**Hand-over note: visit to a city fire brigade**

The brigade fights fires in underground car parks, tunnels and warehouses where roofs may fall and crews can't stay. They want a radio-controlled tracked robot that carries a water cannon. It has no pump: a fire engine feeds it through a hose that it tows in. With other brigades we expect 20 a year.

**Water**
- At least 1,000 L/min at 0.7 MPa at the nozzle, reaching 40 m, and adjustable from jet to fog by radio.
- Surges to 1.2 MPa. Hydrant and pond water carries grit.
- Their 65 mm hose has Machino push-in couplings. 60 m of it, filled, pulls back with 1.1 kN.
- Aim from level to 70° up, and 100° to each side of straight ahead while the hose trails behind. The aim must hold if power fails.
- It must stay upright with the full jet level in any direction.

**Driving**
- 3 km/h on the flat.
- 1.5 hours of work, driving and standing by turns. Reckon on a mean of 450 W. It charges from a 24 V charger in the vehicle.
- 50 mm clear under the belly, for hoses and rubble.

**Carrying**
- The vehicle locker takes 1,250 mm long, 800 wide and 900 high, with the hose off. The nozzle may be left at any elevation while it points ahead.
- The tail lift allows 260 kg.
- Crews will sling it by its two ends.

**Surroundings**
- It stands close to the fire, in radiant heat, smoke and falling water.
- The operator must see where the nozzle points, through smoke.
- A stop button on the machine must work even if the software has failed.

The designer's answer:

## What the water does to a small vehicle

At 0.7 MPa water leaves at √(2 × 700,000 / 1,000) = 37.4 m/s. The ring gap round the baffle narrows to 2.2 mm, or 525 mm². With a flow coefficient of about 0.96 it passes 1,136 L/min. The reaction is 18.9 kg/s × 37.4 = 710 N.

The load cases are:
- jet: 710 N at the nozzle, 400 mm above the ground when level;
- hose: 1.1 kN at the coupling;
- surge: 1.2 MPa in every pipe;
- rubble: a track suddenly pulled tight.

## Where hose, nozzle and motors go

| Choice | Taken | Alternative | Why it loses |
|---|---|---|---|
| Water entry | Swivel on the turret's roof | Pipe through the hull and up the pan axis | It runs down the 238 mm aisle between the drive units, where controller and contactors sit, and a 76 mm pipe won't pass the 50 mm bore of the pan clutch's cones |
| Track motors | Right-angle gearboxes, motors pointing forward | In-line units across the hull | Motor, brake and encoder are 178 mm long; half the hull's inside width is 207, which leaves 29 for a 50:1 gearbox |
| Holding the aim | Self-locking worms | Spur gears with brakes | The jet pushes the turret whenever a brake is released to aim |
| Hull | Aluminium | Steel of the same thickness | About 35 kg more, which eats most or all of the mass margin |

The roof swivel has a price: the hose pulls at 630 mm height, unless a strop to the hitch at the hull's tail takes its pull.

## Pulling the hose

Each sprocket has 18 teeth at 40 mm pitch, so its pitch radius is 114.6 mm. The drive gives 75 N m rated and 150 peak, which is 1.31 kN and 2.6 kN for both tracks. The hose needs 1.1 kN. At 84 rpm the robot does 0.72 m × 84 = 60 m/min, or 3.6 km/h.

The 30 mm drive shaft runs in its own two roller bearings, so track pull stays off the gearbox. I estimate 5.3 kN at the sprocket over a sill; the outer bearing then takes 5.3 × 74/30 = 13 kN.

The idler recoils 28 mm against a 112 N/mm spring. It presses with 2.6 kN as fitted and 5.7 kN at the stop, and absorbs 116 J.

## Aiming against the jet

The nozzle sits 135 mm to the left of the pan axis, because the outlet bend is its own tilt axle. A level jet therefore turns the turret with 710 × 0.135 = 96 N m. The pan motor turns at 6,200 rpm through 32:1 and 60:1: 19°/s and 135 N m rated. The worm's lead angle is 4.1°, so it locks itself.

A hose dragged sideways at the inlet's stop gives 1,100 × 0.455 = 500 N m, far above the pan drive's 170 N m peak. The wheel is therefore held between two cones that slip at about 240 N m, a setting to be checked on each robot.

The jet's line passes through the tilt axis, so the tilt drive carries only weight and seal friction. About 8 kg at 0.25 m is 20 N m, against 60 rated.

## Keeping water in, and out

Water enters the tilt spindle through a window between two equal O-rings, so pressure doesn't push it sideways. The inlet swivel does feel thrust: 72 mm diameter at 1.2 MPa is 4.9 kN, taken by its lower bearing. A steel bridge under the roof carries the hose's pull to the turret floor.

A strainer with 1.5 mm holes protects the 2.2 mm nozzle gap and the 2 mm mist jets. These eight jets strike a disc above the inlet and wet the robot with about 40 L/min. The pattern sleeve slides 25 mm, from straight jet to fog.

Covers close on sponge gaskets squeezed from 3 to 2 mm. The hull has drains, and vents for battery gas.

## Making twenty a year

No piece justifies a mould or die, so shapes come from sheet, bar and pipe.

| Pieces | Material | Process | What it asks of the shape |
|---|---|---|---|
| Hull, turret walls and roof, pod | Aluminium 5052 | Laser, bend, weld | One inside radius for each thickness |
| Deck, track frames, turret floor, bridge, hitch | Steel S235 | Laser, some bent | Flat blanks |
| Handles | Steel S235 | Bent bar, ends hammered flat | Two equal bends |
| Wheels, sprockets, nozzle, housings | Aluminium 6061 | Turned, milled | Round shapes that a lathe reaches from either end |
| Drive shafts | 42CrMo4 | Turned, ground | Keyseats clear of bearing seats |
| Worms | Stainless 420 | Turned, hardened, ground | Round journals |
| Wheel axles, ram, stem | Stainless 303 | Turned | Plain diameters |
| Pipes, flanges, spindles | Stainless 304 | Sawn, turned, welded | Standard pipe and elbows |

Tracks, drive units, slewing ring, worm wheels, bearings, actuator, camera, radios and coupling are bought.

## Power, leads and the stop button

Two 12 V, 40 Ah blocks hold 960 Wh; 450 W for 1.5 hours takes 675, or 70%, which is about all that lead-acid blocks give at this rate. Each contact of the stop button feeds one of two contactors in series, and either contact sets both track brakes, without the processor.

Only one 6 mm cable, for power and data, runs from the hull to the turret. It passes through the turntable's bore from a slack coil in the hull. Two conduits loop from camera and actuator to the turret's front.

## Building and reaching it

The hull is welded first. Each track frame is built on the bench with wheels and tensioner, then bolted on from outside. Drive units go in through the deck opening, tracks over drawn-back idlers, then batteries and electrics. The deck follows with its ring and pan drive, then turret, inlet and nozzle.

Batteries come out through the front cover's 232 × 362 mm opening. The turret board's eight signal sockets are behind a hatch. Deck screws stand clear of the turret, so both lift off together.

## Check against the brief

| Target | Verdict |
|---|---|
| 20 a year | Processes suit it; not costed |
| 1,000 L/min | Met by calculation: 1,136 |
| 40 m reach, jet to fog | To be tested |
| 1.2 MPa surges | To be tested on every robot |
| Grit | 1.5 mm strainer ahead of 2 mm passages; clogging to be tested |
| 65 mm Machino hose | Met |
| Tow 1.1 kN | To be tested: the drives give 1.31 kN rated, which leaves 0.2 for rolling; it needs a grip of 0.53, and without the strop below may lift the front about 2° until the track bears under the sprockets |
| Aim | Met: 0 to 80°; 115° one way and 140° the other with the hose astern |
| Aim holds without power | Met against the jet: both worms lock; creep under vibration to be tested, and a hose at the inlet's stop can slip the pan clutch |
| Upright under the jet | Met by calculation: 710 × 0.4 = 284 N m with the hose slack, and 427 with its full pull on the hitch, or 487 and 630 in a surge to 1.2 MPa, against 213 × 9.81 × 0.35 = 731; missed under that pull if the strop is left off, see below |
| 3 km/h | Met: 3.6 |
| 1.5 hours at 450 W, 24 V | To be tested: it takes all that the blocks give at this rate, with no reserve, and aged to 80% they would last 1.2 hours, so larger blocks, and room for them, must be found within the 260 kg; they charge through a 24 V socket at the rear |
| 50 mm clearance | Met: 64 under the drain plugs |
| Locker | Met with the inlet arm turned astern: 1,176 long at worst, over the hitch and with the nozzle 9° up; 709 wide over screw heads; 805 high with the nozzle fully up |
| 260 kg | Estimated at 213 to 233; to be weighed |
| Slinging | To be tested: at 233 kg, with the slings 30° off plumb, a handle of 16 mm bar would reach an estimated 186 MPa, while four against breaking at 360 allows 90. It is therefore of 22 mm bar, which gives 186 × (16/22)³ = 72. Each of its screws then carries 0.3 kN across and up to 0.5 along; a quarter of what breaks it is about 1.7 and 2.8 |
| Heat and falling water | To be tested |
| View through smoke | Infrared camera tilts with the nozzle; to be tested |
| Radio control | Not shown: the reach underground is to be tested, and what the robot does when the link drops has to be laid down; the operator's set isn't in the model yet |
| Stop button | Met by the circuit, which needs no processor; to be proved on each robot |

These weak spots stay open:
- On the swivel, the hose's full pull square to the side gives 1,100 × 0.63 = 693 N m, close to tipping; with a level jet the same way it is 977, and the robot goes over. An inclinometer is fitted so that the controller can back the tracks off and slacken the hose, a function still to be written and proved, but it can't limit a pull from outside. The hull therefore has a hitch at its tail, 130 mm above the ground and standing out behind the tracks. A strop from there, choked round the hose, takes the pull off the swivel: 1,100 × 0.13 + 284 = 427 N m, against 731. The strop is loose kit that must go with each robot; it is not yet modelled, has to bear the tracks' peak pull of 2.6 kN, and has to be on before it drives in; without it the robot can still be pulled over. The slack that the hose needs beside the strop, the heavier steering, and how far a pull from the side swings the hull and its jet, have to be tested before release. The brigade has yet to say whether it will work with a strop; if not, the inlet must come lower.
- Advancing with full jet and full hose asks 1.8 kN. That is above the rated pull and needs a grip of 0.87, so the hose should be drawn in before the jet is opened fully. Whether that order suits the crews is still to be asked; if it doesn't, the robot needs stronger drives and more grip. Without the strop its 977 N m would also tip the robot backwards, against 213 × 9.81 × 0.42 = 878 at the sprockets; with it they fall to 427. Turning on the spot takes an estimated 750 N by itself, so a turn under the hose's full pull also exceeds the rated 1.31 kN; how long the motors bear that must be worked out.
- The track brakes have no hand release, so a dead robot must be dragged or lifted. Drive units with such a release have to be specified.

design.py (build123d, millimetres) builds the pieces and their assembly, and ends with product, the parts list, where each made piece names the folder of its shop programs. Its other words: bodies: what moves as one, the first standing still; joins: how the copies of a body hold; joints: a tree, each at 0 in the pose drawn; flexible: thin and springy; stops: copies that meet at the end of a range; couples: gears, screws, belts and cables; rolls: how it runs on the floor; springs: their two ends; cables: drawn only; order: each copy with the way it comes from, and how far; show: about six seconds of the product at work; along: threaded on before the wire is fixed; yearly: how many are made in a year; spec: the ratings, loads, sizes and flows of such a product; drives: what moves each axis; tools: tool points with their payload; unit: two parts of one bought reducer or screw; tolerances: datums, sizes and fits that matter, by piece. Part 1 of 5:

FILE: design.py
"""Tracked fire-fighting robot with a water monitor. It faces -x; its left side is -y."""

import math
from functools import cache

from build123d import *


SIDES = (-1, 1)
PITCH = {3: 0.5, 4: 0.7, 5: 0.8, 6: 1, 8: 1.25, 10: 1.5, 12: 1.75, 16: 2}
CLEAR = {3: 3.4, 4: 4.5, 5: 5.5, 6: 6.6, 8: 9, 10: 11, 12: 13.5}
BEND_R = {2: 2.5, 3: 4, 5: 7, 6: 8, 8: 12}  # inside radius for each sheet thickness
EDGE = 0.5  # broken edge and lead-in
PRESS, SHAFT_PRESS, SLIDE = 0.014, 0.01, 0.05  # interference in a housing (N7) and on a shaft (k5); play of a keyed hub
GASKET_T, GASKET_SEATED = 3, 2  # closed-cell EPDM sponge; the screws clamp through spacers in it
GASKET_SPACER = {4: 9, 6: 12, 8: 16}
CORD, GROOVE_W, SEAL_PLAY = 3, 4, 0.2  # O-rings, squeezed 13 to 15%
END_FLOAT = 0.2  # of a wheel on its axle and of the two spindles
DOWEL_D, DOWEL_L = 6, 16  # ISO 2338
CLINCH = {4: (5.4, 7.9, 2), 6: (8.7, 11, 4)}  # self-clinching nuts: hole, body, height
CLINCH_HOLE = CLINCH[4][0]

# Hull
HULL_Y, HULL_END, BELLY_Z, CHINE = 215, 540, 70, 70
HULL_SIDE_T, HULL_FLOOR_T, HULL_TOP_T, RIB_T = 8, 5, 8, 5
HULL_IN = HULL_Y - HULL_SIDE_T
FLOOR_Z = BELLY_Z + HULL_FLOOR_T
HULL_TOP_Z, BROW_X, SLOPE, SLOPE_RUN = 268, 262, 9, 281
RIB_X, RIB_Z = 252, 225
VENT_D, VENTS = 32, [(90, 150), (90, 228)]  # behind each track; 6 cm2 in and 6 out for the batteries' gas, EN 62485-2
DRAIN_D, DRAINS = 12, [(s * 400, 0) for s in SIDES]
BOSS_D, BOSS_H, BOSS_THREAD = 20, 20, 13
BOSS_Z = FLOOR_Z + BOSS_H
DECK_X, DECK_Y, DECK_T, DECK_HOLE = 258, 213, 8, 187
DECK_Z = HULL_TOP_Z + GASKET_SEATED
DECK_TOP = DECK_Z + DECK_T
DECK_OPENING = (450, 364)
DECK_SCREW_Y, STRIP_L, STRIP_W, STRIP_T = 202, 430, 28, 3  # the screws stand clear of the turret, so that the deck lifts off with it
CORNER_SCREWS = [(a * 236, b * DECK_SCREW_Y) for a in SIDES for b in SIDES]
STRIP_SCREWS = [(x, s * DECK_SCREW_Y) for s in SIDES for x in (-195, -45, 195)]
DECK_SCREWS = CORNER_SCREWS + STRIP_SCREWS
COVER_U, COVER_L, COVER_W, COVER_T = 136, 272, 416, 3  # u runs down the slope from the brow
COVER_OPENING = (232, 362)  # a battery slides forward, tips up on the chine and lifts out here
COVER_SCREW_U, COVER_SCREW_Y = 126, 198
COVER_SCREWS = ([(COVER_U + s * COVER_SCREW_U, k * COVER_SCREW_Y / 2) for s in SIDES for k in range(-2, 3)]
                + [(COVER_U + a * COVER_SCREW_U / 3, b * COVER_SCREW_Y) for a in SIDES for b in SIDES])
GUARD_U, GUARD_L, GUARD_W, GUARD_T, GUARD_R = 136, 140, 380, 8, 16
GUARD_WINDOW, GUARD_WINDOWS = (44, 146), [(GUARD_U + a * 30, b * 85) for a in SIDES for b in SIDES]
GUARD_POST_D, GUARD_POST_H = 16, 12
GUARD_SCREWS = [(GUARD_U + a * (GUARD_L / 2 - GUARD_R), b * (GUARD_W / 2 - GUARD_R)) for a in SIDES for b in SIDES]
HANDLE_D, HANDLE_Y, HANDLE_Z, HANDLE_R = 22, 184, 288, 33  # half the robot's weight on a rail's middle, slung 30 degrees off plumb, gives 72 MPa, of 90; slings go in its bends
HANDLE_FOOT, HANDLE_FLAT_L, HANDLE_FLAT_T, HANDLE_FLAT_W, HANDLE_NECK = 162, 62, 0.4 * HANDLE_D, 1.96 * HANDLE_D, 1.2 * HANDLE_D  # its ends are hammered flat
HANDLE_X, HANDLE_HOLES = HULL_END + HANDLE_FLAT_T / 2, (174, 202)
HANDLE_SCREWS = [(s * HANDLE_Y, z) for s in SIDES for z in HANDLE_HOLES]
HITCH_T, HITCH_Z, HITCH_W, HITCH_FOOT, HITCH_TIP = 8, 134, 156, 482, 610  # a hose that catches holds the tracks at 2.6 kN, which draws each upper screw with 1.1, of 11 that break it
HITCH_TONGUE_W, HITCH_EYE, HITCH_EYE_D = 48, (588, 0), 22
HITCH_SCREWS = [(a * 60, b * 18) for a in SIDES for b in SIDES]
PANEL_W, PANEL_H, PANEL_Z, PANEL_T, PANEL_HOLE = 300, 60, 182, 2, 22.5
STOP_Y, ISOLATOR_Y, CHARGE_Y = 25, -110, 90
ISOLATOR_HOLE, ISOLATOR_EARS = 38, 27

# Tracks and running gear
TRACK_Y, TRACK_W, CARCASS, TRACK_PITCH, LUGS = 295, 110, 10, 40, 60
GROUSER_H, GROUSER_BASE, GROUSER_TIP, NOTCH_W, NOTCH_DEPTH = 11, 24, 12, 36, 3
LUG_H, LUG_BASE, LUG_TIP, LUG_W, LUG_WAY = 16, 28, 10, 44, 48
SPROCKET_X, SPROCKET_Z, SPROCKET_D, SPROCKET_W, TEETH = 421, 135, 220, 76, 18
CORD_R = TEETH * TRACK_PITCH / (2 * math.pi)  # the sprocket's pitch circle, on which the track's steel cords lie
CORD_DEPTH = CORD_R - SPROCKET_D / 2
TOOTH_T, TIP_R, ROOT_R = 11, 3, 11  # a seated lug has 1 of play each way, and more at every point of its way in and out
DISH_D, WEB_T, HUB_PCD = 136, 12, 76
IDLER_X, IDLER_Z, IDLER_D, IDLER_W, IDLER_WAIST = -458, 192, 130, 82, 80
WHEEL_D, WHEEL_W, WHEEL_WAIST = 65, 94, 30
WHEEL_Z = GROUSER_H + CARCASS + WHEEL_D / 2
ROAD_WHEELS = [(-422, 60)] + [(x, WHEEL_Z) for x in (-319, -206, -99, 189, 298)]
ROLLERS = [(196, 223), (40, 227.5), (-174, 227.5)]
WHEELS = ROAD_WHEELS + ROLLERS
FRAME_GAP, FRAME_T = 100, 5
FRAME_Y = TRACK_Y - FRAME_GAP / 2 - FRAME_T
SPACERS = [(-128, 196), (150, 196), (245, 100)]
SPACER_D, STANDOFF_D, STANDOFF_FOOT, STANDOFF_SPIGOT = 24, 36, 20, 16
STANDOFFS = [(-235, 200), (-145, 96), (-20, 196), (110, 92), (265, 185), (278, 112)]
FORK_GAP, FORK_T, FORK_X, FORK_H, FORK_BLOCK_T = 88, 5, -330, 64, 40
RAM_Z, RAM_D, RAM_L, RAM_PLAY, WIPER = 130, 40, 200, 0.1, (40, 50, 7)
RAM_KEY, RAM_KEY_Z, RAM_KEY_DEPTH, RAM_KEYWAY = (12, 8, 40), 120, 5, 3.3  # DIN 6885 A, keeps the idler upright
RAM_DOWELS, RAM_DOWEL_L = [(s * 13, 0) for s in SIDES], 50  # through the fork block into the ram
FORK_PITCH, FORK_DOWEL = 23, (8, 20)
FORK_SCREWS = [(FORK_X - 11, RAM_Z + k * FORK_PITCH) for k in (-1, 0, 1)]
FORK_DOWELS = [(FORK_X - 30, RAM_Z + s * FORK_PITCH) for s in SIDES]  # flush; they carry the idler's moment, 5.3 kN each at the end of its recoil
GUIDE_X, GUIDE_L, GUIDE_H = -258, 100, 70
GUIDE_BOLTS, GUIDE_SCREW = [(-243, 146), (-182, 114)], (-226, 108)

# Recoil spring, caged on a rod behind each ram: 112 N/mm, 2.6 kN as fitted and 5.7 at the stop, 116 J between. The peak pull in reverse, 2 kN on the idler,
# doesn't move it. The rod's nuts set the track's tension: they let the idler 5 forward, or draw it 24 back to free the track
SPRING_WIRE, SPRING_D, SPRING_COILS, SPRING_FREE, SPRING_L, RECOIL = 11, 66, 8, 185, 162, 28
PLUNGER_T, PLUNGER_THREAD, RECOIL_ROD_L, RECOIL_WASHER, RECOIL_NUT_H = 8, 24, 260, (13, 24, 2.5), 10.8
RAM_END = FORK_X + RAM_L
SPRING_X = RAM_END + PLUNGER_T
ABUTMENT_T, ABUTMENT_H, ABUTMENT_CUP = 40, 90, 22
ABUTMENT_X = SPRING_X + SPRING_L - ABUTMENT_CUP
ABUTMENT_BOLTS, ABUTMENT_SCREW = [(46, RAM_Z + s * 28) for s in SIDES], (30, 96)

# Rolling bearings: bore, outside, width
B6002, B7203, NUP206, B6813, B6816, B6916 = (15, 32, 9), (17, 40, 12), (30, 62, 16), (65, 85, 10), (80, 100, 10), (80, 110, 16)

# Track drive; its lengths run outward from the robot's middle plane
HOUSING_D, HOUSING_FLANGE_D, HOUSING_FLANGE_T, HOUSING_PCD, HOUSING_SPIGOT, HOUSING_END = 76, 114, 12, 96, 72, 268
DRIVE_BEARINGS, DRIVE_FLOAT = (213, 243), 0.5  # the float takes up the tolerance of the hull's plate; over a sill the outer one takes 13 kN, of 36 that it bears
DRIVE_SEAL = (42, 55, 7)
HUB_START = DRIVE_BEARINGS[1] + NUP206[2]
HUB_FLANGE_D, HUB_FLANGE_T, HUB_BOSS_D, HUB_END = 96, 12, 50, 310
SHAFT_START, SHAFT_TAIL_D = 130, 25
DRIVE_KEY, DRIVE_KEYS = (8, 7, 40), ((SHAFT_TAIL_D, 165), (NUP206[0], 284))  # DIN 6885 A
CAP_D, CAP_T = 46, 6
GEARBOX_START, MOTOR_Y, DRIVE_RATIO = 119, 159, 50

# Slewing ring and turntable
PAN_X, PAN_RANGE = 45, 170
RING_D, RING_SPLIT, RING_BORE, RING_H, RING_STEP = 250, 184, 120, 30, 5
RING_OUTER_PCD, RING_INNER_PCD = 226, 144
RING_Z = DECK_Z - RING_H
TURNTABLE_D, TURNTABLE_PILOT, DAM_H = 182, 60, 10
HARNESS_D, HARNESS_GLAND = 6, (32, 1.5, 12)  # the gland's thread, pitch and length; it shuts the turntable's bore round the cable
TURNTABLE_BORE = HARNESS_GLAND[0] - HARNESS_GLAND[1]
GEAR_PLATE_T, GEAR_PLATE_ANGLES = 8, (180, 258, 282, 360)
GEAR_PLATE_DOWEL = [(0, -RING_OUTER_PCD / 2)]  # on the line of centres of worm and wheel, so that it alone sets their distance

# Worm drive of pan and tilt: the wheel turns about z, the worm lies along x on its -y side, in a bore packed with gear grease
# The flanks bear 240 MPa under a level jet and 320 at the peak torque; the bronze is good for 520 (ISO/TS 14521)
MODULE, WHEEL_TEETH, WORM_PD, WORM_L, BACKLASH, PRESSURE_ANGLE = 2, 60, 28, 40, 0.2, 20
LEAD = math.pi * MODULE
LEAD_ANGLE = math.degrees(math.atan(MODULE / WORM_PD))
CENTRES = (MODULE * WHEEL_TEETH + WORM_PD) / 2
GEAR_D, GEAR_FACE, GEAR_HUB_D, GEAR_HUB_Z, GEAR_BORE = 126, 20, 72, -30, 50
HOB_OVERSIZE, WORM_FLOAT = 8, 0.05
GEAR_KEY, GEAR_KEY_Z, GEAR_KEY_DEPTH, GEAR_KEYWAY, GEAR_THREAD = (14, 9, 30), -11, 5.5, 3.8, (12, 23)  # DIN 6885 A, M50x1.5
KM8, KM10, KM15 = (40, 1.5, 58, 9), (50, 1.5, 70, 11), (75, 2, 98, 13)  # DIN 981 lock nuts: thread, pitch, outside, height
FLAG_R = 41.5
CARRIER_W, CARRIER_FROM, CARRIER_TO, WORM_SHOULDER = 54, -59, 61, 44
CARRIER_WINDOW = (88, 24)
CARRIER_FOOT = [(a * 15, b * 21) for a in SIDES for b in SIDES]
CARRIER_SIDE = [(a * 30, -CENTRES + b * 21) for a in SIDES for b in SIDES]
SWITCH_SCREWS = CARRIER_SIDE[1::2]
GEARMOTOR_SCREWS = [(a * 22, b * 22) for a in SIDES for b in SIDES]
ENCODER_SCREWS = [(22, 22), (-22, -22)]
MOTOR_SHAFT_D, MOTOR_SHAFT_L, MOTOR_PLAY = 10, 27, 0.03  # the shaft slides in the worm's socket, so that only the worm's bearings take its thrust
MOTOR_KEY, MOTOR_KEY_Z, MOTOR_KEY_DEPTH, MOTOR_KEYWAY, CHIP_HOLE_Z, CHIP_HOLE_D = (3, 3, 14), -48, 1.8, 1.4, -38, 5  # DIN 6885 A
MAGNET_D, MAGNET_L, MAGNET_SEAT = 10, 4, 10.1
SWITCH_PLATE_T, SWITCH_L, SWITCH_TAIL, SWITCH_NUT_H, FLAG_H, SWITCH_GAP = 5, 30, 5, 4, 4, 1
TILT_SWITCH, SWITCH_SLOT = 47, 4  # degrees; the flag trips them 2 beyond each end of the tilt range, and their slots allow 4 each way
PAN_FLAG_R = RING_INNER_PCD / 2  # one switch in the gear plate meets this flag 7 degrees beyond either end of the pan range

# Slip clutch of the pan wheel: a disc spring presses two keyed cones into it with 7.8 kN, so that it slips at 240 Nm when the hose drags the turret
CONE_D, CONE_ANGLE, CONE_FROM, CONE_RIM, CONE_TO = 77, 15, 1, 13, 20
CLUTCH_KEY, CLUTCH_THREAD, DISC_SPRING = (14, 9, 36), (22.5, 35), (41, 80, 3, 4.15)  # DIN 6885 A; M40x1.5; DIN 2093 B: bore, outside, thickness, fitted height

# Turret
TURRET_Z, ROOF_Z, SKIN = 293, 510, 2
NOSE_X, TAIL_X, STEP_X, NOSE_Y, LEFT_Y, RIGHT_Y = -250, 255, -90, -55, -150, 195
BROW_FRONT, NOSE_TOP, CHAMFER, TAIL_CHAMFER, SEAM_X = -155, 465, 35, 105, 130
TURRET_FLOOR_T, TURRET_LIP, SKIRT_SCREW_Z = 6, 35, 317
TURRET_FLOOR = TURRET_Z + TURRET_FLOOR_T
FRONT_SCREWS, REAR_SCREWS, LEFT_SCREW, LEFT_TAB = (-15, 100), (-80, 60), -70, (-85, -57)
GLAND_Y, GLAND_WINDOW, GLAND_PLATE_W, GLAND_PLATE_TOP = 130, 30, 44, 402  # the plugs of camera and actuator pass through the window
GLANDS = [(GLAND_Y, 378), (GLAND_Y, 345)]
GLAND_PLATE_SCREWS = [(GLAND_Y + s * 14, z) for z in (SKIRT_SCREW_Z, GLAND_PLATE_TOP) for s in SIDES]
HATCH_AT, HATCH, HATCH_WINDOW = (-15, 402), (286, 170), (250, 134)  # in the right wall, before the monitor board's sockets
HATCH_SCREWS = [(HATCH_AT[0] + u, HATCH_AT[1] + v) for u in (-134, -45, 45, 134) for v in (-76, 0, 76) if v or abs(u) > 45]
POD_FROM, POD_TO, POD_Y, POD_TOP, POD_CHINE = -23, 189, -215, 447, 27
POD_X, POD_Z = (POD_FROM + POD_TO) / 2, 383.5
POD_LID, POD_WINDOW = (192, 113), (156, 77)
POD_SCREWS = [(POD_X + a * 87, POD_Z + b * 47.5) for a in (-1, 0, 1) for b in SIDES]
POD_CABLES, GROMMET_HOLE, GROMMET_LEADS = (POD_X, 430), 24, 5
RADIO_X, RADIO_HOLES = (POD_X - 39, POD_X + 39), 18
ANTENNAS, ANTENNA_THREAD = [(52, -190), (164, -190)], (12, 1, 11)  # thread, pitch, length
WHIP_D, WHIP_H, WHIP_FOOT_D, WHIP_FOOT_H = 5, 142, 16, 22
STUB_D, STUB_H = 24, 60
NAME_PLATE, NAME_PLATE_AT = (84, 150, 6), (54, 50)
NAME_PLATE_SCREWS = [(NAME_PLATE_AT[0] + a * 28, NAME_PLATE_AT[1] + b * 60) for a in SIDES for b in SIDES]
BRIDGE_L, BRIDGE_Y, BRIDGE_FOOT, BRIDGE_T, BRIDGE_TOP_T = 200, 116, 30, 6, 8
BRIDGE_Z = ROOF_Z - SKIN - BRIDGE_TOP_T
BRIDGE_SCREWS = [(PAN_X + a * 75, b * 135) for a in SIDES for b in SIDES]

# Waterway: EN 10253 pipe and short-radius elbows
DN50, DN65, PIPE_WALL, ARM_WALL, ELBOW_50, ELBOW_65 = 60.3, 76.1, 3, 3.6, 51, 63.5
BORE_50, BORE_65 = DN50 - 2 * PIPE_WALL, DN65 - 2 * PIPE_WALL
FLANGE_D, FLANGE_T, FLANGE_NECK, FLANGE_PCD, SPIGOT_D, SPIGOT_L, SPIGOT_GROOVE = 98, 10, 6, 82, 68, 15, 6
TILT_X, TILT_Z, ELEVATION, TILT_TOP = -160, 400, 53, 80
BLOCK_X, BLOCK_Y, CHEEK_T, PORT_D, TILT_SEAL_Y, SENSOR_X = 52, 49, 6, 52, 33, 26
GALLERY_D, GALLERY_Y, LEAD_IN = 67.2, 27, 30  # the far O-ring passes the ports untouched, and is led into its land
BLOCK_SCREWS = [(a * 40, b * 35) for a in SIDES for b in SIDES]
WEEP_D, WEEP_AT, WEEP_DEPTH, WEEP_ROOM = 4, (36, -35), 38, 2  # what passes a seal leaves ahead of its bearing
CHEEK_SCREWS = [(a * 42, b * 42) for a in SIDES for b in SIDES]
TILT_GEAR_Y, TILT_GEAR_TURN = BLOCK_Y + END_FLOAT - GEAR_HUB_Z, 102
FLAG_ANGLE = 270 - TILT_TOP / 2 + ELEVATION - TILT_GEAR_TURN  # on the wheel: midway between the switches at half the elevation
NOZZLE_Y, TILT_HUB_D = -135, 90
INNER_PIPE_L = PAN_X - ELBOW_50 - (TILT_X + BLOCK_X + FLANGE_T + FLANGE_NECK)
SADDLE_X, SADDLE_T = -14, 6
SWIVEL_FLANGE_D, SWIVEL_FLANGE_T, SWIVEL_PCD, SWIVEL_COLLAR_D, SWIVEL_TOP = 200, 10, 170, 144, 559
SWIVEL_BOTTOM, SWIVEL_BOSS_D, SWIVEL_BEARINGS = 494, 126, (500, 546)  # the lower bearing takes the water's thrust, 4.9 kN at 12 bar; its nut stands proud
SWIVEL_FLOAT, WASHER_T = 1.5, 1.6  # the housing finds its place on the riser cup before its screws are tightened
CUP_TOP, TAIL_D, TAIL_Z, TAIL_GROOVE, TAIL_PLAY = 484, 72, 467, 473, 2
CUP_SHOULDER, SKIRT_BORE, LEAK_OFF_D, LEAK_OFF_Z, BARB_L = 472, 101, 5, 488, 14
LEAK_TUBE_D, LEAK_TUBE_AT = 6, (100, -95)  # it leads the swivel's weep out through the turret's floor
# A dog on the spindle meets a lug in the housing at these angles from the turret's tail: the arm has the whole circle but for the sector that nozzle and camera
# stand in. So the jet can't be turned on its own hose and the crew who tend it
INLET_SWING = (-115, 140)
DOG_W, DOG_R, DOG_Z, STOP_RING_D, STOP_BORE, STOP_ROOM = 20, 50, (519, 537), 86, 91, 104
STOP_KEY, STOP_KEY_Z, STOP_KEY_DEPTH, STOP_KEYWAY = (8, 7, 25), 531, 4, 3.3  # DIN 6885 A
ARM_Z, ARM_ANGLE, SHIELD_D = 630, -50, 106
SOCKET_AT, SOCKET_END, SOCKET_D, ARM_FROM, ARM_TO, COUPLING_AT, HOSE_AT = 105, 145, 86, 120, 355, 333, 455
G_2_5, G_HALF = (75.18, 2.309), (20.96, 1.814)  # ISO 228 G2 1/2 and G1/2: diameter, pitch
STRAINER_L, STRAINER_D, STRAINER_T, STRAINER_SLOT = 220, (64, 36), 1, 16  # its holes pass nothing over 1.5, and come to three times the bore; it comes out with the coupling
MIST_X, VALVE_Z, VALVE_H, MIST_DISC_Z, MIST_DISC_D, MIST_DISC_H = -15, 645, 35, 700, 78, 19
MIST_JETS, MIST_JET_D, MIST_HEAD_D, MIST_NECK_D, MIST_SHOULDER, MIST_DROOP = 8, 2, 28, 18, 690, 3  # 40 L/min at 0.7 MPa

# Nozzle; its lengths run along the jet from the tilt axis
NOZZLE_AT, NOZZLE_FLANGE_D, NOZZLE_FLANGE_T, BARREL_D, BARREL_END = 131, 112, 20, 86, 356
NOZZLE_BORE, SEAT_AT, SEAT_D, BARREL_GROOVE, SPIDER_T, STEM_D = 56, 346, 76, 318, 12, 16
STEM_SPIGOT_D, STEM_SPIGOT_L = 12, 4  # they centre the baffle in its seat within 0.1
GUIDE_BANDS, GUIDE_BAND_W, GUIDE_BAND_BORE, BARREL_RELIEF = (260, 342), 9.7, 83, 0.5  # the sleeve rides on these, clear of the barrel
BAFFLE_FROM, BAFFLE_RIM, BAFFLE_TO, BAFFLE_D = 341, 359.6, 368, 78
OUTLET_PIPE_L = NOZZLE_AT - FLANGE_T - FLANGE_NECK - ELBOW_50
SLEEVE_AT, MOUTH_AT, MOUTH_D, MOUTH_BORE, STROKE = 257, 400, 134, 108, 25
BAND_D, BAND_BORE, BAND_W = 104, 96, 16
FOG_TEETH, FOG_SLOT, FOG_DEPTH, FOG_R = 60, 3, 6, 60
SLEEVE_GROOVES, SLEEVE_GROOVE_W, BARREL_SEAM = (359, 381, 390), 2, 182
COLLAR_T, COLLAR_D, COLLAR_TOP, COLLAR_SLIT, CLAMP_Y, CLAMP_LUG = 20, 104, 56, 4, 57, 20
COLLAR_AT = SLEEVE_AT - STROKE - COLLAR_T
COLLAR_MID = COLLAR_AT + COLLAR_T / 2
ACTUATOR_X, ACTUATOR_EARS, ROD_EYE, ROD_PAD = 84, 25, 335, 62.5
ACTUATOR_MOTOR_X, ACTUATOR_MOTOR_Z, ACTUATOR_MOTOR_D, ACTUATOR_END = 93, 202, 30, 85
ACTUATOR_TUBE_D, ACTUATOR_TUBE_END, ACTUATOR_HEAD_D, ACTUATOR_HEAD_Y, ACTUATOR_KNOB_Z = 20, 300, 42, 14, 244
CAMERA_Y, CAMERA_Z, CAMERA_PLATE_T, CAMERA_FEET, COLLAR_FEET = 115, 190, 5, 22, 16
FITTING_D, FITTING_THREAD, FITTING_L = 16, 8, 25  # M16x1.5 glands and conduit fittings

# Electrics
BATTERY, BATTERY_GAP, MAT_T = (197, 165, 170), 28, 2
BATTERY_FRONT = -285
BATTERY_X = BATTERY_FRONT + BATTERY[0] / 2
BATTERIES = [(BATTERY_X, s * (BATTERY[1] + BATTERY_GAP) / 2) for s in SIDES]
BATTERY_TOP = FLOOR_Z + SKIN + MAT_T + BATTERY[2]
CLAMP_W, CLAMP_T, CLAMP_REACH, CLAMP_NOTCH, PAD_T, PAD_Z = 240, 3, 56, 110, 4, 160
FUSE_Y, FUSE_Z, FUSE_EARS = 60, 222, 48  # on the clamp, under the front cover, 90 mm of lead from the plus post
CLAMP_X = BATTERY_FRONT - PAD_T
CLAMP_SCREWS = [(CLAMP_X - run, 0) for run in (22, 62)]
TRAY_T, TRAY_Y, TRAY_END = 5, 112, 222
TRAY_Z = BOSS_Z + TRAY_T
TRAY_SCREWS = [(x, s * 102) for x in (0, 205) for s in SIDES]
DRIVER_X, DRIVER_Y, DRIVER_EARS = 60, 48, 69
CONTACTOR_X, CONTACTOR_Y, CONTACTOR_EARS, CONTACTOR_STUDS = 180, 28, 35, 13
INCLINOMETER_X, INCLINOMETER_EARS = -50, 32
FUSE_BLOCK_Y, FUSE_BLOCK_Z, BLOCK_EARS = 40, 240, 29  # on the cross rib, under the rear cover
EAR_PAD = 3  # thickness of the bought units' feet
TRAY_UNITS = ([(x + a * ears, b * y) for x, y, ears in ((DRIVER_X, DRIVER_Y, DRIVER_EARS), (CONTACTOR_X, CONTACTOR_Y, CONTACTOR_EARS)) for a in SIDES for b in SIDES]
              + [(INCLINOMETER_X, s * INCLINOMETER_EARS) for s in SIDES])
BOX_X, BOX, MOUNT_H = 392, (160, 190, 60), 15
BOX_Z = BOSS_Z + MOUNT_H
BOX_POSTS = [(a * 62, b * 78) for a in SIDES for b in SIDES]
ENTRY_Z, ENTRY_PITCH, ENTRIES, ENTRY_T = 41, 12, 11, 3
BOSSES = CLAMP_SCREWS + TRAY_SCREWS + [(BOX_X + x, y) for x, y in BOX_POSTS]
BOARD, BOARD_T, BOARD_LIFT = (120, 130), 1.6, 10
BOARD_HOLES = [(a * (BOARD[0] / 2 - 5), b * (BOARD[1] / 2 - 5)) for a in SIDES for b in SIDES]
MONITOR_BOARD_Z = 410
CONTROLLER_PLUGS = [(-38, (k - ENTRIES // 2) * ENTRY_PITCH) for k in range(ENTRIES)]
MONITOR_PLUGS = [(-48, (k - 3.5) * 15) for k in range(8)] + [(48, 14), (48, 42)]  # the hatch gives on the front row's sockets
CASE_W, CASE_H, CASE_WALL, CASE_FLOOR, CASE_BOSS, CASE_CORNER = 160, 56, 4, 3, 10, 16  # the monitor board's sealed box
CASE_EARS, CASE_SCREWS = ([(a * u, b * v) for a in SIDES for b in SIDES] for u, v in ((90, 70), (73, 73)))
CASE_SEAL_W, CASE_SEAL_H, CASE_GROOVE_W, CASE_GROOVE_H = 1.5, 2, 2.5, 1.5
SOCKET_Z, SIGNAL_SOCKET, POWER_SOCKET, BREATHER = 40, (8, 0.5, 10, 28), (16, 1.5, 15, 40), (12, 1.5, 15, 8)  # thread, pitch, diameter, length


# ---------------------------------------------------------------- features

def rad(degrees):
    return math.radians(degrees)


def polar(radius, degrees, centre=(0, 0)):
    return centre[0] + radius * math.cos(rad(degrees)), centre[1] + radius * math.sin(rad(degrees))


def ring_of(pcd, count, start=0, centre=(0, 0)):
    return [polar(pcd / 2, start + 360 * k / count, centre) for k in range(count)]


def level(z, x=0, y=0):
    return Plane.XY.shift_origin((x, y, 0)).offset(z)


def facing(origin, way, x_dir=None):
    return Plane(origin=origin, z_dir=way, x_dir=x_dir or ((0, 1, 0) if abs(way[0]) == 1 else (1, 0, 0)))


def outline(corners):
    """A polygon of (x, y) or (x, y, radius) corners."""
    with BuildSketch() as shape:
        Polygon(*[c[:2] for c in corners], align=None)
        for corner in corners:
            if len(corner) > 2 and corner[2]:
                fillet(shape.vertices().sort_by_distance((*corner[:2], 0))[0], corner[2])
    return shape.sketch


def rounded(length, width, radius, at=(0, 0)):
    return outline([(at[0] + a * length / 2, at[1] + b * width / 2, radius) for a, b in ((-1, -1), (1, -1), (1, 1), (-1, 1))])


def discs(spots, d):
    with BuildSketch() as shape:
        with Locations(*spots):
            Circle(d / 2)
    return shape.sketch


def slot(a, b, width):
    with BuildSketch() as shape:
        SlotCenterPoint(((a[0] + b[0]) / 2, (a[1] + b[1]) / 2), b, width)
    return shape.sketch


def hexagon(across_flats):
    return outline(ring_of(across_flats / math.cos(rad(30)), 6))


def strip(line, t):
    """Section of a bent sheet: one face follows the line, the metal lies on its left."""
    ways = [(Vector(*b) - Vector(*a)).normalized() for a, b in zip(line, line[1:])]
    near, far = [], []
    for point, a, b in zip(line, ways[:1] + ways, ways + ways[-1:]):
        turn = a.cross(b).Z
        mitre = Vector(-a.Y - b.Y, a.X + b.X) * (t / (1 + a.dot(b)))
        radii = (0, 0) if abs(turn) < 1e-6 else (BEND_R[t] + t, BEND_R[t]) if turn > 0 else (BEND_R[t], BEND_R[t] + t)
        near.append((*point, radii[0]))
        far.append((point[0] + mitre.X, point[1] + mitre.Y, radii[1]))
    return outline(near + far[::-1])


def tangents(circles):
    """Direction of the outward normal along each straight of a band laid anticlockwise round (x, y, radius) circles."""
    pairs = zip(circles, circles[1:] + circles[:1])
    return [math.degrees(math.atan2(b[1] - a[1], b[0] - a[0]) - math.acos((a[2] - b[2]) / math.dist(a[:2], b[:2]))) for a, b in pairs]


def wrapped(circles, grow=0):
    """The area inside such a band."""
    normals = tangents(circles)
    with BuildSketch() as shape:
        with BuildLine():
            for k, (a, b) in enumerate(zip(circles, circles[1:] + circles[:1])):
                sweep = (normals[k] - normals[k - 1] + 1) % 360 - 1
                if sweep > 1e-3:
                    CenterArc(a[:2], a[2] + grow, normals[k - 1], sweep)
                Line(polar(a[2] + grow, normals[k], a), polar(b[2] + grow, normals[k], b))
        make_face()
    return shape.sketch


def pad(plane, sketch, start, end, mode=Mode.ADD):
    """Extrudes a sketch between two heights over a plane."""
    extrude(plane.offset(start).location * sketch, end - start, dir=plane.z_dir, mode=mode)


def cut(plane, sketch, start, end):
    pad(plane, sketch, start, end, Mode.SUBTRACT)


def section(corners):
    """(radius, z) points of a half section given as (diameter, z) or (diameter, z, chamfer) corners."""
    spots, points = [Vector(c[0] / 2, c[1]) for c in corners], []
    for k, (corner, spot) in enumerate(zip(corners, spots)):
        neighbours = (spots[k - 1], spots[(k + 1) % len(spots)]) if len(corner) > 2 else ()
        points += [spot + (other - spot).normalized() * corner[2] for other in neighbours] or [spot]
    return [(p.X, p.Y) for p in points]


def turn(corners, plane=Plane.XY, mode=Mode.ADD):
    """Revolves a half section about the plane's normal."""
    revolve((plane.location * Plane.XZ.location) * outline(section(corners)), Axis(plane.origin, plane.z_dir), mode=mode)


def tapped(plane, spots, d, depth):
    """Blind threads into the face that the plane lies on, drilled three pitches deeper."""
    cut(plane, discs(spots, d), -depth, 0)
    cut(plane, discs(spots, core(d)), -depth - 3 * PITCH[d], -depth)


def dowel_holes(plane, spots, d=DOWEL_D, length=DOWEL_L / 2):
    """Reamed holes for a length of dowel each, into the face that the plane lies on."""
    depth, drill = length + 1, d - 0.2
    for spot in spots:
        turn([(0, 0), (d, 0), (d, -depth), (drill, -depth), (drill, -depth - 0.5), (0, -depth - 0.5 - 0.3 * drill)],
             plane.shift_origin(plane.from_local_coords(spot)), Mode.SUBTRACT)


def core(d):
    return {8: 6.8, 12: 10.2}.get(d, d - PITCH[d])


def tapped_end(d, z, way, depth):
    """Half-section corners of a blind thread in the end at z, from the axis to its mouth."""
    bottom = z - way * (depth + 3 * PITCH[d])
    return [(0, bottom), (core(d), bottom), (core(d), z - way * depth), (d, z - way * depth), (d, z)]


def seal_groove(d, z, width=GROOVE_W, root=None):
    """Half-section corners of a groove for an O-ring or a guide band that starts at z in a diameter d."""
    root = root or groove_root(d)
    return [(d, z), (root, z), (root, z + width), (d, z + width)]


def groove_root(d):
    return math.ceil(d) - 5


def keyseat(d, z, key, depth):
    """A closed keyseat on the +x side of a shaft along z."""
    run = (key[2] - key[0]) / 2
    cut(Plane.YZ, slot((0, z - run), (0, z + run), key[0]), d / 2 - depth, d)


def keyway(d, width, depth, start, end, plane=Plane.XY):
    """A keyway on the +x side of a bore."""
    reach = d / 2 + depth
    cut(plane, rounded(reach, width, 0, (reach / 2, 0)), start, end)


# ---------------------------------------------------------------- hull

def slope_plane(end):
    """Top face of the hull's front (-1) or rear (1) slope, from its brow."""
    return facing((end * BROW_X, 0, HULL_TOP_Z), (end * math.sin(rad(SLOPE)), 0, math.cos(rad(SLOPE))),
                  (end * math.cos(rad(SLOPE)), 0, -math.sin(rad(SLOPE))))


def under_slope(x):
    return HULL_TOP_Z - (abs(x) - BROW_X) * math.tan(rad(SLOPE)) - HULL_TOP_T / math.cos(rad(SLOPE))


def hull_line(meets=HULL_END):
    """The tub's outline; its ends rise to the underside of the slope at x = meets."""
    rear = [(HULL_END - CHINE, BELLY_Z), (HULL_END, BELLY_Z + CHINE), (HULL_END, under_slope(meets))]
    return [(-x, z) for x, z in rear[::-1]] + rear


CHINE_PLANE = facing((HULL_END - CHINE / 2, 0, BELLY_Z + CHINE / 2), (1, 0, -1), (0, 1, 0))  # outer face of the rear chine


@cache
def make_hull_floor():
    eave = BROW_X + SLOPE_RUN * math.cos(rad(SLOPE)) - HULL_TOP_T * math.sin(rad(SLOPE))
    with BuildPart() as floor:
        pad(Plane.XZ, strip(hull_line(eave), HULL_FLOOR_T), -HULL_IN, HULL_IN)
        panel_holes(Plane.YZ.shift_origin((0, 0, PANEL_Z)), HULL_END - HULL_FLOOR_T, HULL_END)
        cut(Plane.YZ, discs(HANDLE_SCREWS, CLINCH[6][0]), -HULL_END, HULL_END)
        cut(CHINE_PLANE, discs(HITCH_SCREWS, CLINCH[6][0]), -HULL_FLOOR_T, 0)
        cut(Plane.XY, discs(DRAINS, DRAIN_D), BELLY_Z, FLOOR_Z)
    return floor.part


def panel_holes(plane, start, end):
    cut(plane, discs([(STOP_Y, 0), (CHARGE_Y, 0)], PANEL_HOLE), start, end)
    cut(plane, discs([(ISOLATOR_Y, 0)], ISOLATOR_HOLE), start, end)
    cut(plane, discs([(ISOLATOR_Y + s * ISOLATOR_EARS, 0) for s in SIDES], CLEAR[5]), start, end)


@cache
def make_hull_side():
    line, half = hull_line(), HULL_SIDE_T / 2
    brow = BROW_X - HULL_TOP_T * math.tan(rad(SLOPE / 2))
    chines = [(*corner, BEND_R[HULL_FLOOR_T] + HULL_FLOOR_T) for corner in line[1:-1]]
    brows = [(s * brow, HULL_TOP_Z - HULL_TOP_T, BEND_R[HULL_TOP_T]) for s in (1, -1)]
    with BuildPart() as side:
        pad(Plane.XZ, outline([line[0], *chines, line[-1], *brows]), -half, half)
        cut(Plane.XZ, discs([(SPROCKET_X, SPROCKET_Z)], HOUSING_SPIGOT), -half, half)
        cut(Plane.XZ, discs(ring_of(HOUSING_PCD, 6, 0, (SPROCKET_X, SPROCKET_Z)), CLEAR[8]), -half, half)
        cut(Plane.XZ, discs(STANDOFFS, STANDOFF_FOOT + 0.2), -half, half)
        cut(Plane.XZ, discs(VENTS, VENT_D + 0.5), -half, half)
    return side.part


@cache
def make_hull_top():
    x, z = polar(SLOPE_RUN, -SLOPE, (BROW_X, HULL_TOP_Z))
    with BuildPart() as top:
        pad(Plane.XZ, strip([(x, z), (BROW_X, HULL_TOP_Z), (-BROW_X, HULL_TOP_Z), (-x, z)], HULL_TOP_T), -HULL_Y, HULL_Y)
        cut(level(HULL_TOP_Z), rounded(*DECK_OPENING, 10), -HULL_TOP_T, 0)
        cut(level(HULL_TOP_Z), discs(DECK_SCREWS, 8), -HULL_TOP_T, 0)
        for end in SIDES:
            cut(slope_plane(end), rounded(*COVER_OPENING, 10, (COVER_U, 0)), -HULL_TOP_T - 1, 1)
            cut(slope_plane(end), discs(COVER_SCREWS, 6), -HULL_TOP_T - 1, 1)
    return top.part


@cache
def make_cross_rib():
    top = HULL_TOP_Z - HULL_TOP_T
    with BuildPart() as rib:
        pad(Plane.YZ, rounded(2 * HULL_IN, top - RIB_Z, 0, (0, (top + RIB_Z) / 2)), 0, RIB_T)
        cut(Plane.YZ, discs([(FUSE_BLOCK_Y + s * BLOCK_EARS, FUSE_BLOCK_Z) for s in SIDES], 4), 0, RIB_T)
    return rib.part


@cache
def make_floor_boss():
    with BuildPart() as boss:
        turn([(0, 0), (BOSS_D, 0), (BOSS_D, BOSS_H, EDGE), *tapped_end(6, BOSS_H, 1, BOSS_THREAD)[::-1]])
    return boss.part


def ring_screws():
    return ring_of(RING_OUTER_PCD, 8, 22.5, (PAN_X, 0))


@cache
def make_deck():
    with BuildPart() as deck:
        pad(Plane.XY, rounded(2 * DECK_X, 2 * DECK_Y, 8), 0, DECK_T)
        cut(Plane.XY, discs([(PAN_X, 0)], DECK_HOLE), 0, DECK_T)
        cut(Plane.XY, discs(DECK_SCREWS + ring_screws(), CLEAR[8]), 0, DECK_T)
    return deck.part


@cache
def make_deck_strip():
    with BuildPart() as strap:
        pad(Plane.XY, rounded(STRIP_L, STRIP_W, 3, (0, DECK_Y - STRIP_W / 2 - DECK_SCREW_Y)), 0, STRIP_T)
        cut(Plane.XY, discs([(x, 0) for x, y in STRIP_SCREWS if y > 0], CLEAR[8]), 0, STRIP_T)
    return strap.part


@cache
def make_deck_gasket():
    with BuildPart() as gasket:
        pad(Plane.XY, rounded(2 * DECK_X, 2 * DECK_Y, 8), 0, GASKET_T)
        cut(Plane.XY, rounded(*DECK_OPENING, 10), 0, GASKET_T)
        cut(Plane.XY, discs(DECK_SCREWS, GASKET_SPACER[8] + 0.5), 0, GASKET_T)
    return gasket.part


def cover_plate(t, hole):
    pad(Plane.XY, rounded(COVER_L, COVER_W, 8, (COVER_U, 0)), 0, t)
    cut(Plane.XY, discs(COVER_SCREWS, hole), 0, t)


@cache
def make_end_cover():
    with BuildPart() as cover:
        cover_plate(COVER_T, CLEAR[6])
        cut(Plane.XY, discs(GUARD_SCREWS, CLEAR[6]), 0, COVER_T)
    return cover.part


@cache
def make_cover_gasket():
    with BuildPart() as gasket:
        cover_plate(GASKET_T, GASKET_SPACER[6] + 0.5)
        cut(Plane.XY, rounded(*COVER_OPENING, 10, (COVER_U, 0)), 0, GASKET_T)
    return gasket.part


@cache
def make_cover_guard():  # it stands on four posts, clear of the cover
    with BuildPart() as guard:
        pad(Plane.XY, rounded(GUARD_L, GUARD_W, GUARD_R, (GUARD_U, 0)), 0, GUARD_T)
        for window in GUARD_WINDOWS:
            cut(Plane.XY, rounded(*GUARD_WINDOW, 12, window), 0, GUARD_T)
        cut(Plane.XY, discs(GUARD_SCREWS, CLEAR[6]), 0, GUARD_T)
    return guard.part


@cache
def make_handle():
    flat_top = HANDLE_FOOT + HANDLE_FLAT_L
    neck = flat_top + HANDLE_NECK
    with BuildPart() as handle:
        with BuildLine(Plane.YZ) as rail:
            FilletPolyline((-HANDLE_Y, neck), (-HANDLE_Y, HANDLE_Z), (HANDLE_Y, HANDLE_Z), (HANDLE_Y, neck), radius=HANDLE_R)
        with BuildSketch(level(neck, 0, -HANDLE_Y)):
            Circle(HANDLE_D / 2)
        sweep(path=rail.line)
        for s in SIDES:
            with BuildSketch(level(flat_top, 0, s * HANDLE_Y)):
                Rectangle(HANDLE_FLAT_T, HANDLE_FLAT_W)
            with BuildSketch(level(neck, 0, s * HANDLE_Y)):
                Circle(HANDLE_D / 2)
            loft()
            pad(Plane.XY, rounded(HANDLE_FLAT_T, HANDLE_FLAT_W, 0, (0, s * HANDLE_Y)), HANDLE_FOOT, flat_top)
        cut(Plane.YZ, discs(HANDLE_SCREWS, CLEAR[6]), -HANDLE_D, HANDLE_D)
    return handle.part


@cache
def make_hitch():  # it lies on the rear chine, and its tongue takes the strop's hook behind the tracks
    chine, half, tongue = HULL_END - CHINE - BELLY_Z, HITCH_W / 2, HITCH_TONGUE_W / 2
    plan = [(HULL_END - CHINE, -half), (HULL_END + 5, -half, 8), (HULL_END + 30, -tongue, 8), (HITCH_TIP, -tongue, 20)]
    with BuildPart() as hitch:
        pad(Plane.XZ, strip([(HITCH_TIP, HITCH_Z), (HITCH_Z + chine, HITCH_Z), (HITCH_FOOT, HITCH_FOOT - chine)], HITCH_T), -HITCH_W, HITCH_W)
        pad(Plane.XY, outline(plan + [(c[0], -c[1], *c[2:]) for c in plan[::-1]]), 0, HULL_TOP_Z, Mode.INTERSECT)
        cut(CHINE_PLANE, discs(HITCH_SCREWS, CLEAR[6]), 0, HITCH_T)
        cut(Plane.XY, discs([HITCH_EYE], HITCH_EYE_D), HITCH_Z - HITCH_T, HITCH_Z)
    return hitch.part


@cache
def make_rear_panel():
    with BuildPart() as panel:
        pad(Plane.XY, rounded(PANEL_W, PANEL_H, 5), 0, PANEL_T)
        panel_holes(Plane.XY, 0, PANEL_T)
    return panel.part


# ---------------------------------------------------------------- running gear

def track_wheels():
    """The circles that the track lies on, anticlockwise from the sprocket."""
    return ([(SPROCKET_X, SPROCKET_Z, SPROCKET_D / 2)] + [(*at, WHEEL_D / 2) for at in ROLLERS]
            + [(IDLER_X, IDLER_Z, IDLER_D / 2)] + [(*at, WHEEL_D / 2) for at in ROAD_WHEELS])


def track_stations():
    """Place and outward direction of each lug on the carcass, evenly along the cords from the sprocket's rear."""
    wheels, runs = track_wheels(), []
    normals = tangents(wheels)
    for k, (a, b) in enumerate(zip(wheels, wheels[1:] + wheels[:1])):
        sweep = (normals[k] - normals[k - 1] + 1) % 360 - 1
        runs.append((rad(sweep) * (a[2] + CORD_DEPTH), a, normals[k - 1], sweep))
        runs.append((math.dist(polar(a[2], normals[k], a), polar(b[2], normals[k], b)), a, normals[k], 0))
    length, stations = sum(run[0] for run in runs), []
    for n in range(LUGS):
        along = (rad(-normals[-1] % 360) * CORD_R + n * length / LUGS) % length
        for run, wheel, normal, sweep in runs:
            if along < run:
                normal += sweep * along / run
                stations.append((polar(0 if sweep else along, normal + 90, polar(wheel[2], normal, wheel)), normal))
                break
            along -= run
    return stations


def lug_row(foot, base, root, tip, height):
    """Tapered lugs at every station; foot, root and height run outward from the carcass's inner face."""
    with BuildSketch() as row:
        with Locations(*[Location(at, normal) for at, normal in track_stations()]):
            Polygon((foot, -base / 2), (root, -base / 2), (height, -tip / 2), (height, tip / 2), (root, base / 2), (foot, base / 2), align=None)
    return row.sketch


@cache
def make_track():
    wheels, top = track_wheels(), CARCASS + GROUSER_H
    with BuildSketch() as belt:
        add(wrapped(wheels, CARCASS))
        add(lug_row(CARCASS / 2, GROUSER_BASE, CARCASS - 0.5, GROUSER_TIP, top))
        add(wrapped(wheels), mode=Mode.SUBTRACT)
    with BuildPart() as track:
        pad(Plane.XZ, belt.sketch, -TRACK_W / 2, TRACK_W / 2)
        cut(Plane.XZ, lug_row(top + 2, GROUSER_BASE, top, GROUSER_BASE - 2, top - NOTCH_DEPTH), -NOTCH_W / 2, NOTCH_W / 2)
        pad(Plane.XZ, lug_row(CARCASS / 4, LUG_BASE, 0.5, LUG_TIP, -LUG_H), -LUG_W / 2, LUG_W / 2)
    return track.part


def frame_plate():
    """The outline that side plate and track frame share, with a lobe at each road wheel."""
    sill, keel, nose = 65, 24, ROAD_WHEELS[0]
    lobes = [corner for x, _ in ROAD_WHEELS[1:] for corner in ((x - 42, sill, 10), (x - 20, keel, 22), (x + 20, keel, 22), (x + 42, sill, 10))]
    rear = [(331, 55, 15), (296, SPROCKET_Z, 116), (333, 232, 18)]
    front = [(40, 243), (-260, 240, 4), (-260, 104, 6), polar(30, 90, nose), polar(30, -50, nose), (nose[0] + 42, sill, 10)]
    pad(Plane.XZ, outline(lobes[:-1] + rear + front), -FRAME_T / 2, FRAME_T / 2)
    pad(Plane.XZ, discs([nose], 60), -FRAME_T / 2, FRAME_T / 2)
    cut(Plane.XZ, discs(WHEELS + SPACERS, CLEAR[8]), -FRAME_T, FRAME_T)


@cache
def make_side_plate():
    with BuildPart() as plate:
        frame_plate()
        cut(Plane.XZ, discs([GUIDE_SCREW, ABUTMENT_SCREW], CLEAR[8]), -FRAME_T, FRAME_T)
    return plate.part


@cache
def make_track_frame():
    with BuildPart() as frame:
        frame_plate()
        cut(Plane.XZ, discs(GUIDE_BOLTS + ABUTMENT_BOLTS, CLEAR[10]), -FRAME_T, FRAME_T)
        cut(Plane.XZ, discs(STANDOFFS, STANDOFF_SPIGOT + 0.5), -FRAME_T, FRAME_T)
        for x in (-65, 140):
            cut(Plane.XZ, rounded(130, 50, 15, (x, 140)), -FRAME_T, FRAME_T)
    return frame.part


@cache
def make_frame_standoff():  # welded into the hull's side; the frame hangs on its spigot while the bolts go in
    length, foot = FRAME_Y - HULL_Y, -HULL_SIDE_T
    tip = length + FRAME_T - 1
    with BuildPart() as standoff:
        turn([(0, foot), (STANDOFF_FOOT, foot, 1), (STANDOFF_FOOT, 0), (STANDOFF_D, 0), (STANDOFF_D, length, EDGE), (STANDOFF_SPIGOT, length), (STANDOFF_SPIGOT, tip, 1),
              *tapped_end(10, tip, 1, 22)[::-1]])
    return standoff.part


@cache
def make_frame_spacer():
    half = FRAME_GAP / 2
    with BuildPart() as spacer:
        turn([*tapped_end(8, -half, -1, 18), (SPACER_D, -half, EDGE), (SPACER_D, half, EDGE), *tapped_end(8, half, 1, 18)[::-1]])
    return spacer.part


def twin_wheel(d, width, waist):
    """Two treads that straddle the track's lugs, with a 6002 seat in each."""
    end, seat = width / 2, width / 2 - B6002[2]
    half = [(waist, LUG_WAY / 2), (d, LUG_WAY / 2, EDGE), (d, end, 1), (B6002[1] - PRESS, end, EDGE), (B6002[1] - PRESS, seat), (27, seat), (27, seat - 1.5), (20, seat - 1.5)]
    turn(half + [(c[0], -c[1], *c[2:]) for c in half[::-1]])


@cache
def make_road_wheel():
    with BuildPart() as wheel:
        twin_wheel(WHEEL_D, WHEEL_W, WHEEL_WAIST)
    return wheel.part


@cache
def make_idler():
    with BuildPart() as idler:
        twin_wheel(IDLER_D, IDLER_W, IDLER_WAIST)
    return idler.part


def axle(gap, width):
    d = B6002[0]
    turn([*tapped_end(8, -gap / 2, -1, 18), (20, -gap / 2, EDGE), (20, -width / 2), (d, -width / 2), (d, gap / 2, EDGE), *tapped_end(8, gap / 2, 1, 18)[::-1]])


@cache
def make_wheel_axle():
    with BuildPart() as part:
        axle(FRAME_GAP, WHEEL_W)
    return part.part


@cache
def make_idler_axle():
    with BuildPart() as part:
        axle(FORK_GAP, IDLER_W)
    return part.part


@cache
def make_axle_ring():
    bore, length = B6002[0] + 0.5, (FRAME_GAP - WHEEL_W) / 2 - END_FLOAT
    with BuildPart() as ring:
        turn([(bore, 0), (20, 0), (20, length), (bore, length)])
    return ring.part

@cache
def make_fork_arm():
    low, high, r = RAM_Z - FORK_H / 2, RAM_Z + FORK_H / 2, 3
    with BuildPart() as arm:
        pad(Plane.XZ, wrapped([(IDLER_X, IDLER_Z, 20), (FORK_X - 50, low + 10, 10), (FORK_X - r, low + r, r), (FORK_X - r, high - r, r)]), -FORK_T / 2, FORK_T / 2)
        cut(Plane.XZ, discs([(IDLER_X, IDLER_Z)], CLEAR[8]), -FORK_T, FORK_T)
        cut(Plane.XZ, discs(FORK_SCREWS, CLEAR[6]), -FORK_T, FORK_T)
        cut(Plane.XZ, discs(FORK_DOWELS, FORK_DOWEL[0]), -FORK_T, FORK_T)
    return arm.part


def flanks(width, x):
    """Both side faces of a block on the ram's axis that has its origin at x, each with a function that brings (x, z) places onto it."""
    return [(facing((0, s * width / 2, 0), (0, s, 0)), lambda spots, s=s: [(u - x, s * (RAM_Z - z)) for u, z in spots]) for s in SIDES]


@cache
def make_fork_block():
    with BuildPart() as block:
        Box(FORK_BLOCK_T, FORK_GAP, FORK_H)
        cut(Plane.YZ, discs([(0, 0)], CLEAR[12]), -FORK_BLOCK_T, FORK_BLOCK_T)
        cut(Plane.YZ, discs(RAM_DOWELS, DOWEL_D), -FORK_BLOCK_T, FORK_BLOCK_T)
        for face, local in flanks(FORK_GAP, FORK_X - FORK_BLOCK_T / 2):
            tapped(face, local(FORK_SCREWS), 6, 14)
            dowel_holes(face, local(FORK_DOWELS), FORK_DOWEL[0], FORK_DOWEL[1] - FORK_T)
    return block.part


@cache
def make_tension_ram():  # it slides in the guide, in grease, behind a wiper
    with BuildPart() as ram:
        turn([*tapped_end(12, 0, -1, 23), (RAM_D, 0, 1), (RAM_D, RAM_L, 1), *tapped_end(12, RAM_L, 1, 23)[::-1]])
        keyseat(RAM_D, RAM_KEY_Z, RAM_KEY, RAM_KEY_DEPTH)
        dowel_holes(facing((0, 0, 0), (0, 0, -1)), RAM_DOWELS, length=RAM_DOWEL_L - FORK_BLOCK_T)
    return ram.part


@cache
def make_ram_guide():
    bore, seat = RAM_D + RAM_PLAY, WIPER[1] - PRESS
    with BuildPart() as guide:
        pad(Plane.YZ, rounded(FRAME_GAP, GUIDE_H, 0), 0, GUIDE_L)
        turn([(0, 0), (seat + 2 * EDGE, 0), (seat, EDGE), (seat, WIPER[2]), (bore, WIPER[2]), (bore, GUIDE_L), (0, GUIDE_L)], Plane.YZ, Mode.SUBTRACT)
        keyway(RAM_D, RAM_KEY[0] + RAM_PLAY, RAM_KEYWAY, 0, GUIDE_L, Plane.YZ)
        for face, local in flanks(FRAME_GAP, GUIDE_X):  # both faces alike, so that one guide serves both tracks
            tapped(face, local(GUIDE_BOLTS), 10, 18)
            tapped(face, local([GUIDE_SCREW]), 8, 18)
    return guide.part


@cache
def make_recoil_spring():
    with BuildPart() as spring:
        pad(Plane.XY, discs([(0, 0)], SPRING_D), 0, SPRING_L)
        cut(Plane.XY, discs([(0, 0)], SPRING_D - 2 * SPRING_WIRE), 0, SPRING_L)
    return spring.part


@cache
def make_spring_plunger():  # screwed home on the rod, it locks that in the ram; it seats and guides the spring, and its nose is the recoil's stop
    nose, end, thread = SPRING_D - 2 * SPRING_WIRE - 4, SPRING_L - RECOIL, PLUNGER_THREAD - PLUNGER_T
    with BuildPart() as plunger:
        turn([(12, -PLUNGER_T), (SPRING_D, -PLUNGER_T, 1), (SPRING_D, 0, EDGE), (nose, 0), (nose, end, 2), (CLEAR[12], end), (CLEAR[12], thread), (12, thread)])
    return plunger.part


@cache
def make_spring_abutment():
    with BuildPart() as abutment:
        pad(Plane.YZ, rounded(FRAME_GAP, ABUTMENT_H, 0), 0, ABUTMENT_T)
        cut(Plane.YZ, discs([(0, 0)], SPRING_D + 3), 0, ABUTMENT_CUP)
        cut(Plane.YZ, discs([(0, 0)], CLEAR[12]), 0, ABUTMENT_T)
        for face, local in flanks(FRAME_GAP, ABUTMENT_X):
            tapped(face, local(ABUTMENT_BOLTS), 10, 18)
            tapped(face, local([ABUTMENT_SCREW]), 8, 18)
    return abutment.part


def tooth_gap():
    """One gap of the sprocket, about +x: parallel-sided teeth and a round root."""
    half = 180 / TEETH
    centre = (ROOT_R + TOOTH_T / 2) / math.sin(rad(half))
    apex = centre - ROOT_R / math.sin(rad(half))
    return centre, [polar(SPROCKET_D / 2 - apex + 15, s * half, (apex, 0)) for s in SIDES], apex


@cache
def make_sprocket():
    rim, web = SPROCKET_W / 2, WEB_T / 2
    _, (first, last), apex = tooth_gap()
    with BuildSketch() as teeth:
        Circle(SPROCKET_D / 2)
        with PolarLocations(0, TEETH):
            add(outline([first, last, (apex, 0, ROOT_R)]), mode=Mode.SUBTRACT)
        fillet([corner for corner in teeth.vertices() if Vector(corner).length > SPROCKET_D / 2 - EDGE], TIP_R)
    with BuildPart() as sprocket:
        half = [(HUB_BOSS_D, web, EDGE), (DISH_D, web), (DISH_D, rim, 2), (SPROCKET_D, rim, 1)]
        turn(half + [(c[0], -c[1], *c[2:]) for c in half[::-1]])
        pad(Plane.XY, teeth.sketch, -rim, rim, Mode.INTERSECT)
        cut(Plane.XY, discs(ring_of(HUB_PCD, 8, 22.5), CLEAR[8]), -web, web)
    return sprocket.part


@cache
def make_sprocket_hub():
    face, bore, boss = TRACK_Y - WEB_T / 2, NUP206[0], HUB_BOSS_D - 0.05
    with BuildPart() as hub:
        turn([(bore, HUB_START, EDGE), (DRIVE_SEAL[0], HUB_START, 1), (DRIVE_SEAL[0], face - HUB_FLANGE_T), (HUB_FLANGE_D, face - HUB_FLANGE_T, EDGE),
              (HUB_FLANGE_D, face, EDGE), (boss, face), (boss, HUB_END, 1), (bore, HUB_END, EDGE)])
        keyway(bore, DRIVE_KEY[0], 3.3, HUB_START, HUB_END)
        cut(Plane.XY, discs(ring_of(HUB_PCD, 8, 22.5), 8), face - HUB_FLANGE_T, face)
    return hub.part


@cache
def make_hub_cap():
    with BuildPart() as cap:
        pad(Plane.XY, discs([(0, 0)], CAP_D), 0, CAP_T)
        cut(Plane.XY, discs([(0, 0)], CLEAR[10]), 0, CAP_T)
    return cap.part


@cache
def make_drive_shaft():
    d, tail, end = NUP206[0] + SHAFT_PRESS, SHAFT_TAIL_D - 0.02, HUB_END - 1
    first, second = DRIVE_BEARINGS[0] + NUP206[2], DRIVE_BEARINGS[1]
    with BuildPart() as shaft:
        turn([(0, SHAFT_START), (tail, SHAFT_START, 1), (tail, HULL_IN), (d, HULL_IN, 1), (d, first), (36, first), (36, second), (d, second),
              (d, HUB_START), (NUP206[0] - SLIDE, HUB_START + 1), (NUP206[0] - SLIDE, end, 1), *tapped_end(10, end, 1, 21)[::-1]])
        for seat, z in DRIVE_KEYS:
            keyseat(seat, z, DRIVE_KEY, 4)
    return shaft.part


@cache
def make_bearing_housing():
    spigot, flange = HOUSING_SPIGOT - 0.4, HULL_Y + HOUSING_FLANGE_T
    with BuildPart() as housing:
        turn([(NUP206[1], HULL_IN + 1, EDGE), (spigot, HULL_IN + 1, 1), (spigot, HULL_Y), (HOUSING_FLANGE_D, HULL_Y, EDGE), (HOUSING_FLANGE_D, flange, EDGE),
              (HOUSING_D, flange), (HOUSING_D, HOUSING_END, 1), (DRIVE_SEAL[1] - PRESS, HOUSING_END, EDGE), (DRIVE_SEAL[1] - PRESS, HUB_START), (NUP206[1], HUB_START)])
        cut(Plane.XY, discs(ring_of(HOUSING_PCD, 6), CLEAR[8]), HULL_Y, flange)
    return housing.part


# ---------------------------------------------------------------- worm drives

PAN_GEAR_Z = RING_Z - GEAR_PLATE_T - CARRIER_W / 2


def gear_seat(z, thread, start, end):
    """Half-section corners of a worm wheel's seat, relief and fine thread, placed by z(height over the wheel's middle)."""
    return [(GEAR_BORE - SLIDE, z(start - 3)), (thread - 2.5, z(start - 3)), (thread - 2.5, z(start)), (thread, z(start)), (thread, z(end), 1)]
